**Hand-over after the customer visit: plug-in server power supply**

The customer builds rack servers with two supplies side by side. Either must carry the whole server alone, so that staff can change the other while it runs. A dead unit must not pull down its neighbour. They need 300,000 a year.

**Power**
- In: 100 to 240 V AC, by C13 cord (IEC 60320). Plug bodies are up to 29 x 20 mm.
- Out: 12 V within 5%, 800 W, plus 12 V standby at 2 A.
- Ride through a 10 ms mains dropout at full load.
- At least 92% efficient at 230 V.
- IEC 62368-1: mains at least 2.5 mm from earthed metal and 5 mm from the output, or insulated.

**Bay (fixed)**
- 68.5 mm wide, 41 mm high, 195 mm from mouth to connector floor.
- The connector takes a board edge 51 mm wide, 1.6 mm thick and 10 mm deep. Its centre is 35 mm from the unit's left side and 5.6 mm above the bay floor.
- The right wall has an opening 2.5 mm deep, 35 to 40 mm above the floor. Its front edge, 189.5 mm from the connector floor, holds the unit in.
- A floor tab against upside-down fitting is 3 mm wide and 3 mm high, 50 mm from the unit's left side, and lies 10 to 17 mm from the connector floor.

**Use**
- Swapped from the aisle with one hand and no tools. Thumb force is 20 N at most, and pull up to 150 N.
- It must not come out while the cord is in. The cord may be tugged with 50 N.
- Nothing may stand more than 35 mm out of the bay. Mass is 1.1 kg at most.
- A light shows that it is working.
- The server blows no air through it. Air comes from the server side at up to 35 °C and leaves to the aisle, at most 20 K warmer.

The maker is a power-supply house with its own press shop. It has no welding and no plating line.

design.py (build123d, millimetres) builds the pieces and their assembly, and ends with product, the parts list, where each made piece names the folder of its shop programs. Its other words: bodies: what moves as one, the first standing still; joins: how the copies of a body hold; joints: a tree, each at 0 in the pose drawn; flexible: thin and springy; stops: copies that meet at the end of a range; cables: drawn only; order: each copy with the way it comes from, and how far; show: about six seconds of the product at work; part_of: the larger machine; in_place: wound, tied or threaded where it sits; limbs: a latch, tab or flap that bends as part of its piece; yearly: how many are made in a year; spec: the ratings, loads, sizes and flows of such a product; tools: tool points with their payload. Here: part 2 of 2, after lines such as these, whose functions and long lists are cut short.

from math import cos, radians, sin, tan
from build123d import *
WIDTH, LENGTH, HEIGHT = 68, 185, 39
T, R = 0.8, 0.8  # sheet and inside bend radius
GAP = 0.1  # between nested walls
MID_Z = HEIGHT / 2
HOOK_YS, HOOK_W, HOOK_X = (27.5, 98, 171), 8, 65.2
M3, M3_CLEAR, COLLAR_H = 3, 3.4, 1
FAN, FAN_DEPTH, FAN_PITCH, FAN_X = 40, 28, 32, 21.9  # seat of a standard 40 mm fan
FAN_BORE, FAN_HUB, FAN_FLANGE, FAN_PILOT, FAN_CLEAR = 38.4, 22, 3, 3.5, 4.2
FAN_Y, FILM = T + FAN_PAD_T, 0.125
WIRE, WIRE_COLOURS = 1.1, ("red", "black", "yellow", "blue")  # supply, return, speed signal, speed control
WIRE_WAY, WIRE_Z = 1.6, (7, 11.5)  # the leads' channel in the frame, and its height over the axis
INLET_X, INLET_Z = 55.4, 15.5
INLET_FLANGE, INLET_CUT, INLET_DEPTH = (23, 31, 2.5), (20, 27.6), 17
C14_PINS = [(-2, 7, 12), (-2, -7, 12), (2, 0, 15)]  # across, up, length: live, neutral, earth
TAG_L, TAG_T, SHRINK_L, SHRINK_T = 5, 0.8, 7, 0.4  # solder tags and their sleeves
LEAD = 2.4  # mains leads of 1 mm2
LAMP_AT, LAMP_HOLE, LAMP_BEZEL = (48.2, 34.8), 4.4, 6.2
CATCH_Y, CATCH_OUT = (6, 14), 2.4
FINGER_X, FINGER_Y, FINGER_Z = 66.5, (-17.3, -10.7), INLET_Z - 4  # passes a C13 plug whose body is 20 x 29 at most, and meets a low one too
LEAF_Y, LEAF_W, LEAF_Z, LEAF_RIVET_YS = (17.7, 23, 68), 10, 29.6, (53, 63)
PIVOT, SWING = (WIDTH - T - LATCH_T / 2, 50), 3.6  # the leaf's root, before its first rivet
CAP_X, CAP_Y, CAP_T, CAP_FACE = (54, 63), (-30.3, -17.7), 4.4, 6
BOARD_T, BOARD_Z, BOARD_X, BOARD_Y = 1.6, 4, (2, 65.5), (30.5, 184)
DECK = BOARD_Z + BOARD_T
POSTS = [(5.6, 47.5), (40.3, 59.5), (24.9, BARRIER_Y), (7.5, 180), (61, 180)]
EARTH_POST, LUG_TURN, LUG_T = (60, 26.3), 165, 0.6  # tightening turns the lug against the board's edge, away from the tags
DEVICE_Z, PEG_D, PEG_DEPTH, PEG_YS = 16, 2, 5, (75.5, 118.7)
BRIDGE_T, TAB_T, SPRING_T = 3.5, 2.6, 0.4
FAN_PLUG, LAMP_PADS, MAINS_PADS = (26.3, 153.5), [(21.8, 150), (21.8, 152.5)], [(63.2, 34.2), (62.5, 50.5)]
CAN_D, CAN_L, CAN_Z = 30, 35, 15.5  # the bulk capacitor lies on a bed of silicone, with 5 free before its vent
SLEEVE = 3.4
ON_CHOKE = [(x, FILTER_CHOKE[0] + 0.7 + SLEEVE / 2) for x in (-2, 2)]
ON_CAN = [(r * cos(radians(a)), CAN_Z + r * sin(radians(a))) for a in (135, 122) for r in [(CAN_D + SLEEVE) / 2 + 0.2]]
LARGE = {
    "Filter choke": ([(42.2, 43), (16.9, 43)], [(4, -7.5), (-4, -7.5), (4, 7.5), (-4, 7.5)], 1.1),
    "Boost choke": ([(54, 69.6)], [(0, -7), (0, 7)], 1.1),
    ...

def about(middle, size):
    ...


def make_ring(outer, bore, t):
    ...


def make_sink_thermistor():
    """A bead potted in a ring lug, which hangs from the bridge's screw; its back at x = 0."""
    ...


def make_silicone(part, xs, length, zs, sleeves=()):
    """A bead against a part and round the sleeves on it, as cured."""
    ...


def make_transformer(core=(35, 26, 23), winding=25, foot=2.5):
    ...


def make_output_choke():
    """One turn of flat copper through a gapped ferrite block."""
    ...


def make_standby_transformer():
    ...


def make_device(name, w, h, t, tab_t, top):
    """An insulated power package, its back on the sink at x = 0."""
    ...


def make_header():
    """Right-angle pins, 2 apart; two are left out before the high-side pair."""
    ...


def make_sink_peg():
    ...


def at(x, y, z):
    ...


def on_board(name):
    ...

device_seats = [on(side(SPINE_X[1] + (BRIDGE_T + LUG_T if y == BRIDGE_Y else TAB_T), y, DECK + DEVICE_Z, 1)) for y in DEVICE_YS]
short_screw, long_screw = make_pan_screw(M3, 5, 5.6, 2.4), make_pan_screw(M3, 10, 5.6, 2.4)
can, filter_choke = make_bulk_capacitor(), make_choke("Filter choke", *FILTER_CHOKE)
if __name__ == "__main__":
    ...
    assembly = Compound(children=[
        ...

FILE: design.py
        on_board("Filter choke")[0] * make_silicone(filter_choke, about(0, 9), 7, (22, 28), ON_CHOKE),  # Silicone tack-1
        *[place * make_transformer() for place in on_board("Transformer")],  # Transformer
        *[place * make_output_choke() for place in on_board("Output choke")],  # Output choke
        *[place * make_standby_transformer() for place in on_board("Standby transformer")],  # Standby transformer

        *[place * make_device("Bridge", 22, 18.5, BRIDGE_T, BRIDGE_T, DEVICE_Z + 5.5) for place in on_board("Bridge")],  # Bridge
        *[place * make_device("MOSFET", 10.2, 15.9, 4.7, TAB_T, DEVICE_Z + 3.3) for place in on_board("MOSFET")],  # MOSFET
        *[place * make_device("Boost diode", 10.2, 15.9, 4.7, TAB_T, DEVICE_Z + 3.3) for place in on_board("Boost diode")],  # Boost diode
        *[place * make_sink_thermistor() for place in on_board("Sink thermistor")],  # Sink thermistor
        *[place * make_header() for place in on_board("Header")],  # Header
        *[place * make_sink_peg() for place in on_board("Sink peg")],  # Sink peg
        *[seat * make_ring(6, 3.2, SPRING_T) for seat in device_seats],  # Spring washer
        *[seat * Pos(0, 0, SPRING_T) * long_screw for seat in device_seats],  # Device screw
    ])


def copies(name, count):
    return [f"{name}-{k + 1}" for k in range(count)]


def thread(d, pitch, top, bottom, male=True):
    return [{"male": male, "d": d, "pitch": pitch, "from": [0, 0, top], "to": [0, 0, bottom]}]


def cable(d, finish, *stations):
    return {"d": d, "finish": finish, "through": [["case", at(*point), way] for point, way in stations]}


def glued_way(k):
    """A sleeve's way over the filter choke, past the boost choke and along the bulk capacitor."""
    return [((LARGE[name][0][0][0] + seats[k][0], y, DECK + seats[k][1]), BACK)
            for name, seats, length in (("Filter choke", ON_CHOKE, 7), ("Bulk capacitor", ON_CAN, CAN_L)) for y in about(LARGE[name][0][0][1], length)]


def fan_lead(k, colour):
    """From the motor, along the fan's side and through its sleeve to the plug."""
    angle, y, way = radians(27 + 9 * k), FAN_Y + WIRE_WAY / 2, [-1, 0, 0.3 - 0.05 * k]
    motor = (FAN_X - FAN_HUB / 2 * cos(angle), y, MID_Z + FAN_HUB / 2 * sin(angle))
    x, z = FAN_X - (FAN - WIRE_WAY) / 2, MID_Z + WIRE_Z[0] + WIRE * (k + 0.5)
    return cable(WIRE, f"{colour} plastic", (motor, way), ((x + 1.5, y, z - 0.2), way), ((x, 4.5, z), BACK), ((x, FAN_Y + FAN_DEPTH, z), BACK),
                 *FAN_SLEEVE, ((FAN_PLUG[0], FAN_PLUG[1] + 2 * k - 3, DECK + 6), DOWN))


def lamp_lead(k, colour):
    return cable(WIRE, f"{colour} plastic", ((LAMP_AT[0] + 2.54 * (k - 0.5), 8, LAMP_AT[1]), BACK), *LAMP_SLEEVE, ((*LAMP_PADS[k], DECK), DOWN))


UP, DOWN, BACK, RIGHT, LEFT, FORE = [0, 0, 1], [0, 0, -1], [0, 1, 0], [1, 0, 0], [-1, 0, 0], [0, -1, 0]
FAN_SLEEVE = [((4.5, 32, 29), [1, 0.5, 0.2]), ((30, 33.5, 31), RIGHT), *glued_way(0),
              ((33, 138, 33.2), [-0.6, 1, 0]), ((FAN_PLUG[0], 151, 27), [0, 0.4, -1]), ((*FAN_PLUG, DECK + 10), DOWN)]
LAMP_SLEEVE = [((LAMP_AT[0], 9, LAMP_AT[1]), BACK), ((51, 14, 32.5), BACK), ((51, 25, 32.5), BACK), *glued_way(1),  # it passes beside the cover's claw
               ((36, 143, 35), [-0.7, 1, 0]), ((26, 157, 30), [-1, 0, -0.8]), ((LAMP_PADS[0][0], LAMP_PADS[0][1] + 1.25, DECK + 3), DOWN)]
LUG_WAY = [cos(radians(LUG_TURN)), sin(radians(LUG_TURN)), 0]
LUG_END = (EARTH_POST[0] + 10 * LUG_WAY[0], EARTH_POST[1] + 10 * LUG_WAY[1], BOARD_Z + LUG_T + 1.3)
SOLDERED = [copy for name, (places, _, _) in LARGE.items() for copy in copies(name, len(places))]
STANDOFFS = copies("Standoff", len(POSTS) + 1)
WOUND = [*copies("Filter choke", 2), "Boost choke-1", "Transformer-1"]
DEVICES = ["Bridge-1", "Boost diode-1", *copies("MOSFET", 3)]
FAN_NAME, INLET_NAME = "fan 40 x 28 12 V 8 W 24 CFM 500 Pa, four wires", "IEC 60320 C14 inlet 10 A 250 V, snap-in for a 1 mm panel"
LIVE_TAG, NEUTRAL_TAG, EARTH_TAG = [(INLET_X + x, INLET_DEPTH + TAG_L, INLET_Z + z) for x, z, _ in C14_PINS]
STEEL = {"material": "galvanised steel DX51D", "finish": "zinc steel"}
SILICONE = {"bought": "neutral-cure silicone adhesive, UL 94 V-0", "material": "silicone", "finish": "white rubber"}
PIN = {"bought": INLET_NAME, "material": "brass", "finish": "nickel"}

product = {
    "name": "Hot-plug 800 W server power supply",
    "yearly": 300000,
    "pieces": {
        "Base": {"folder": "base", **STEEL},
        "Front panel": {"folder": "front_panel", **STEEL},
        "Cover": {"folder": "cover", **STEEL},
        "Grille": {"folder": "grille", **STEEL},
        "Latch": {"folder": "latch", "material": "stainless steel 304", "finish": "stainless steel"},  # half-hard strip, yield 760 MPa
        "Thumb cap": {"folder": "thumb_cap", "material": "PC-ABS V0", "finish": "#7a2e30 plastic"},
        "Handle": {"folder": "handle", "material": "PA6-GF30 V0", "finish": "black plastic"},
        "Liner": {"folder": "liner", "material": "PC V0", "finish": "black plastic", "flexible": True},
        "Fan film": {"folder": "fan_film", "material": "PC V0", "finish": "#e4e0d6 plastic"},
        "Cover film": {"folder": "cover_film", "material": "PC V0", "finish": "black plastic"},
        "Thermal pad": {"folder": "thermal_pad", "material": "silicone", "finish": "grey rubber"},  # filled to 3 W/mK
        "Main board": {"folder": "main_board", "material": "FR4", "finish": "green plastic"},
        "Control board": {"folder": "control_board", "material": "FR4", "finish": "green plastic"},
        "Heat sink": {"folder": "heat_sink", "material": "aluminium 6063-T6", "finish": "aluminium"},
        "Fan frame": {"bought": FAN_NAME, "material": "PBT-GF30 V0", "finish": "black plastic", "grams": 32},
        "Fan rotor": {"bought": FAN_NAME, "material": "PBT-GF30 V0", "finish": "black plastic", "grams": 18},
        "Inlet": {"bought": INLET_NAME, "material": "PA6-GF30 V0", "finish": "black plastic", "grams": 6},
        "Live pin": PIN, "Neutral pin": PIN, "Earth pin": PIN,
        "Tag sleeve": {"bought": "heat-shrink tube 4.8 / 2.4, 600 V, VW-1, 7 long", "material": "polyolefin", "finish": "black rubber", "flexible": True},
        "Lamp holder": {"bought": "snap-in panel holder for a 3 mm LED", "material": "PA6", "finish": "#232b22 plastic"},
        "Status LED": {"bought": "LED 3", "finish": "#3f8a35 plastic"},
        "Fan washer": {"bought": "rubber washer 4.2 x 8.5 x 1.5", "material": "rubber EPDM", "finish": "black rubber"},
        "Fan pad": {"bought": "self-adhesive rubber washer 4.2 x 7 x 0.5", "material": "rubber EPDM", "finish": "black rubber"},
        "Bumper": {"bought": "self-adhesive bumper 8 x 3, UL 94 V-0", "material": "silicone", "finish": "black rubber"},
        "Fan screw": {"bought": "thread-forming pan head screw 4 x 10 for plastics, cross recess", "material": "steel", "finish": "nickel",
            "threads": thread(4, -1.8, 0, -10)},
        "Handle screw": {"bought": "thread-forming countersunk screw 3 x 7 for plastics", "material": "steel", "finish": "nickel",
            "threads": thread(M3, -1.1, -1.1, -7)},  # its lead-in stands out inside the foot, so that the whole arm has full thread
        "Front screw": {"bought": "thread-forming screw M3 x 4 for thin sheet, thin 120 degree countersunk head", "material": "steel", "finish": "zinc steel",
            "threads": thread(M3, -0.5, -T, -4)},
        "Case screw": {"bought": "screw M3 x 4 with locking patch, thin 120 degree countersunk head", "material": "steel", "finish": "zinc steel",
            "threads": thread(M3, 0.5, -T, -4)},
        "Latch rivet": {"bought": "countersunk tubular rivet 4 x 0.4 x 3.5", "material": "steel", "finish": "zinc steel", "inside": "blackened steel"},
        "Case rivet": {"bought": "countersunk tubular rivet 4 x 0.4 x 3", "material": "steel", "finish": "zinc steel", "inside": "blackened steel"},
        "Standoff": {"bought": "flare-in standoff for thin sheet, M3 x 3.2, knurled shoulder", "material": "steel", "finish": "zinc steel",
            "threads": thread(M3, 0.5, BOARD_Z, 0, False)},
        "Board screw": {"bought": "ISO7045 M3x5 with locking patch"},
        "Earth screw": {"bought": "ISO7045 M3x5"},
        "Device screw": {"bought": "ISO7045 M3x10"},
        "Spring washer": {"bought": "curved spring washer DIN 137 A 3, 3.2 x 6 x 0.4", "material": "spring steel", "finish": "zinc steel"},  # drawn as screwed flat
        "Earth lug": {"bought": "crimp ring terminal M3, 1 mm2", "material": "copper", "finish": "tin"},
        "Toothed washer": {"bought": "toothed lock washer DIN 6798 A 3.2", "material": "steel", "finish": "zinc steel"},
        # Losses at 100 V and full load. The three MOSFETs share one name and their mean loss
        "Filter choke": {"bought": "common-mode choke 2 x 4 mH 10 A 250 V, loses 3.5 W", "material": "ferrite", "finish": "copper", "grams": 28},
        "Boost choke": {"bought": "boost choke 617 uH 10 A on a 27 mm high-flux toroid, class F, loses 13 W", "material": "powder core", "finish": "copper", "grams": 62},

        "Bulk capacitor": {"bought": "electrolytic capacitor 470 uF 450 V 105 C, 30 x 35", "material": "aluminium", "finish": "black plastic", "grams": 42},
        "Transformer": {"bought": "resonant transformer PQI35/23, 16:1:1, 9 uH + 169 uH, 3 kV, taped core, loses 8 W", "material": "ferrite", "finish": "#c9a227 plastic", "grams": 105},
        "Output choke": {"bought": "power choke 120 nH 80 A, 0.2 mOhm, loses 1 W", "material": "ferrite", "finish": "dark grey plastic", "grams": 6},
        "Standby transformer": {"bought": "flyback transformer EEL16, 12 V 2.5 A, bias 12 V 0.1 A, 3 kV, loses 1 W", "material": "ferrite", "finish": "#c9a227 plastic", "grams": 12},
        "Bridge": {"bought": "bridge rectifier GBU 800 V 20 A, loses 15 W", "material": "epoxy", "finish": "black plastic", "grams": 4},
        "MOSFET": {"bought": "MOSFET 600 V TO-220 insulated, loses 5 W", "material": "epoxy", "finish": "black plastic", "grams": 2},
        "Boost diode": {"bought": "SiC diode 650 V TO-220 insulated, loses 3 W", "material": "epoxy", "finish": "black plastic", "grams": 2},
        "Sink thermistor": {"bought": "NTC 10k in an M3 ring lug, insulated leads", "material": "copper", "finish": "tin"},
        "Silicone bed": SILICONE, "Silicone dab": SILICONE, "Silicone tack": SILICONE,
        "Header": {"bought": "right-angle pin header, 2 mm pitch, 16 of 18 pins", "material": "PA6-GF30 V0", "finish": "black plastic", "grams": 1},
        "Sink peg": {"bought": "knurled solder pin 2 x 8", "material": "brass", "finish": "tin"},
    },
    "bodies": {"case": ["Base-1"], "rotor": ["Fan rotor-1"]},
    "joins": [
        *[[post, "Base-1", "stake"] for post in STANDOFFS],
        *[[peg, "Heat sink-1", "press"] for peg in copies("Sink peg", 2)],
        *[[part, "Main board-1", "solder"] for part in SOLDERED],
        ["Header-1", "Control board-1", "solder"],
        *[[rivet, sheet, "stake"] for rivet in copies("Latch rivet", 2) for sheet in ("Cover-1", "Latch-1")],
        *[[rivet, sheet, "stake"] for rivet in copies("Case rivet", 2) for sheet in ("Base-1", "Front panel-1")],
        *[[rivet, sheet, "stake"] for rivet in copies("Case rivet", 4)[2:] for sheet in ("Cover-1", "Grille-1")],
        ["Thumb cap-1", "Latch-1", "overmould"],
        ["Inlet-1", "Front panel-1", "snap"],
        ["Lamp holder-1", "Front panel-1", "snap"],
        ["Status LED-1", "Lamp holder-1", "snap"],
        ["Fan film-1", "Fan frame-1", "glue"],
        ["Cover film-1", "Cover-1", "glue"],
        ["Thermal pad-1", "Base-1", "glue"],
        *[[bumper, "Liner-1", "glue"] for bumper in copies("Bumper", 2)],
        *[[pad, "Fan frame-1", "glue"] for pad in copies("Fan pad", 4)],
        ["Tag sleeve-1", "Live pin-1", "press"], ["Tag sleeve-2", "Neutral pin-1", "press"],  # shrunk on
        ["Silicone tack-1", "Filter choke-1", "glue"],
        *[[part, "Main board-1", "glue"] for part in [*WOUND, "Silicone bed-1"]],
        *[[bead, "Bulk capacitor-1", "glue"] for bead in ("Silicone bed-1", "Silicone dab-1")],
    ],
    "joints": [{"name": "fan", "type": "hinge", "on": "case", "moves": "rotor", "at": at(FAN_X, FAN_DEPTH / 2, MID_Z), "axis": FORE}],
    "limbs": [{"name": "latch", "of": "Latch-1", "box": [[CAP_X[0] - 2, CAP_Y[0], FINGER_Z - 2], [WIDTH + 4, PIVOT[1], HEIGHT]],
               "at": [*PIVOT, LEAF_Z], "axis": DOWN, "range": [0, SWING], "with": ["Thumb cap-1"]}],
    "stops": [{"joint": "latch", "at": SWING, "between": ["latch", "Front panel-1"]}],
    "cables": [
        *[fan_lead(k, colour) for k, colour in enumerate(WIRE_COLOURS)],
        lamp_lead(0, "black"), lamp_lead(1, "white"),
        cable(SLEEVE, "black rubber", *FAN_SLEEVE), cable(SLEEVE, "black rubber", *LAMP_SLEEVE),  # insulating sleeves round those leads
        cable(LEAD, "brown plastic", (LIVE_TAG, BACK), ((55, 27, 22), [0.6, 1, 0]), ((62.5, 29.5, 19), [0.6, 0.6, -1]),
              ((*MAINS_PADS[0], DECK + 6), DOWN), ((*MAINS_PADS[0], DECK), DOWN)),
        cable(LEAD, "blue plastic", (NEUTRAL_TAG, BACK), ((53.4, 30, 14), [0, 0.4, 1]), ((52.5, 38, 23), BACK), ((58.5, 46, 26), [1, 0.6, 0]),
              ((*MAINS_PADS[1], DECK + 14), DOWN), ((*MAINS_PADS[1], DECK), DOWN)),
        cable(LEAD, "#8fb400 plastic", (EARTH_TAG, BACK), ((53, 25.5, 15.5), LEFT), ((46, 28.5, 10), DOWN), (LUG_END, [-v for v in LUG_WAY])),
    ],
    "order": [
        {"put": ["Base-1"]},
        {"put": STANDOFFS, "from": UP, "travel": 40},
        {"put": ["Front panel-1"], "from": FORE, "travel": 20},
        {"put": copies("Case rivet", 2), "from": LEFT, "travel": 10},
        {"put": ["Handle-1"], "from": FORE, "travel": 15},
        {"put": ["Handle screw-1"], "from": LEFT, "travel": 10},
        {"put": ["Handle screw-2"], "from": RIGHT, "travel": 10},
        {"group": "inlet", "steps": [  # its leads are soldered on and sleeved at the bench
            {"put": ["Inlet-1", "Live pin-1", "Neutral pin-1", "Earth pin-1"]},
            {"put": copies("Tag sleeve", 2), "from": BACK, "travel": 10}]},
        {"put": ["@inlet"], "from": FORE, "travel": 35},
        {"put": ["Lamp holder-1"], "from": FORE, "travel": 10},
        {"put": ["Liner-1", "Thermal pad-1"], "from": UP, "travel": 45},
        {"put": copies("Bumper", 2), "from": UP, "travel": 40},
        {"group": "sink", "steps": [
            {"put": ["Heat sink-1"]},
            {"put": copies("Sink peg", 2), "from": DOWN, "travel": 10},
            {"put": DEVICES, "from": RIGHT, "travel": 10},  # on a film of thermal paste
            {"put": ["Sink thermistor-1"], "from": RIGHT, "travel": 10},
            {"put": copies("Spring washer", 5), "from": RIGHT, "travel": 10},
            {"put": copies("Device screw", 5), "from": RIGHT, "travel": 15}]},
        {"group": "card", "steps": [{"put": ["Control board-1"]}, {"put": ["Header-1"], "from": RIGHT, "travel": 10}]},
        {"group": "board", "steps": [
            {"put": ["Main board-1"]},
            {"put": ["@sink"], "from": UP, "travel": 35},
            {"put": ["@card"], "from": UP, "travel": 35},
            {"put": [*WOUND, "Bulk capacitor-1", "Output choke-1", "Standby transformer-1"], "from": UP, "travel": 40},
            {"put": ["Silicone bed-1"], "in_place": "poured"}]},
        {"put": ["@board"], "from": UP, "travel": 45},  # the mains leads are soldered into it while it is held over the base
        {"put": [*copies("Board screw", len(POSTS)), "Toothed washer-1"], "from": UP, "travel": 40},
        {"put": ["Earth lug-1"], "from": UP, "travel": 40},
        {"put": ["Earth screw-1"], "from": UP, "travel": 40},
        {"put": ["Status LED-1"], "from": BACK, "travel": 10},
        {"group": "fan", "steps": [{"put": ["Fan frame-1", "Fan rotor-1"]}, {"put": copies("Fan pad", 4), "from": FORE, "travel": 10}]},
        {"put": ["@fan"], "path": [[0.4, 0, 0], [0, 0, 45]]},
        {"put": copies("Fan washer", 4), "from": FORE, "travel": 10},
        {"put": copies("Fan screw", 4), "from": FORE, "travel": 15},
        {"put": ["Fan film-1"], "from": DOWN, "travel": 10},
        {"put": ["Silicone dab-1", "Silicone tack-1"], "in_place": "poured"},
        {"group": "latch", "steps": [{"put": ["Latch-1"]}, {"put": ["Thumb cap-1"], "from": FORE, "travel": 15}]},
        {"group": "lid", "steps": [
            {"put": ["Cover-1"]},
            {"put": ["Cover film-1"], "from": DOWN, "travel": 45},
            {"put": ["@latch"], "path": [[-4.5, 0, 0], [0, 0, -45]]},  # the catch passes the cover's rib
            {"put": ["Grille-1"], "from": BACK, "travel": 15},
            {"put": copies("Latch rivet", 2) + copies("Case rivet", 4)[2:], "from": RIGHT, "travel": 10}]},
        {"put": ["@lid"], "path": [[WIDTH - T - HOOK_X + GAP, 0, 0], [0, 0, 45]]},
        {"put": ["Front screw-1"], "from": RIGHT, "travel": 10},
        {"put": copies("Case screw", 3), "from": LEFT, "travel": 10},
    ],
    "show": [{"move": {"latch": SWING}, "seconds": 0.8}, {"move": {"latch": 0}, "seconds": 0.5}, {"light": True, "seconds": 0.7},
             {"move": {"fan": 2880}, "seconds": 4, "steady": True}],
    "part_of": "rack server",
    "spec": {
        "size": [WIDTH + CATCH_OUT, 225.3, 40.4], "grams": 910, "volts": 230, "watts": 800,
        "mates": [["Inlet-1", "C14"], ["Front panel-1", "fan 40 seat"], ["Fan frame-1", "fan 40"]],
        "swap": {"pull": FORE, "grip": "Handle-1", "release": "latch", "tools": False},
        "air": {"in": BACK, "watts": 85, "rise": 15},  # at 100 V; 51 W at 230 V
        "amps": {"Live pin-1": 9.4, "Neutral pin-1": 9.4},
        "live": {"Live pin-1": 230, "Heat sink-1": 230},  # the sink stands on the rectified mains' return
        "loads": [{"on": "Handle-1", "newtons": 150, "way": FORE}, {"on": "Inlet-1", "newtons": 50, "way": FORE}],
    },
}
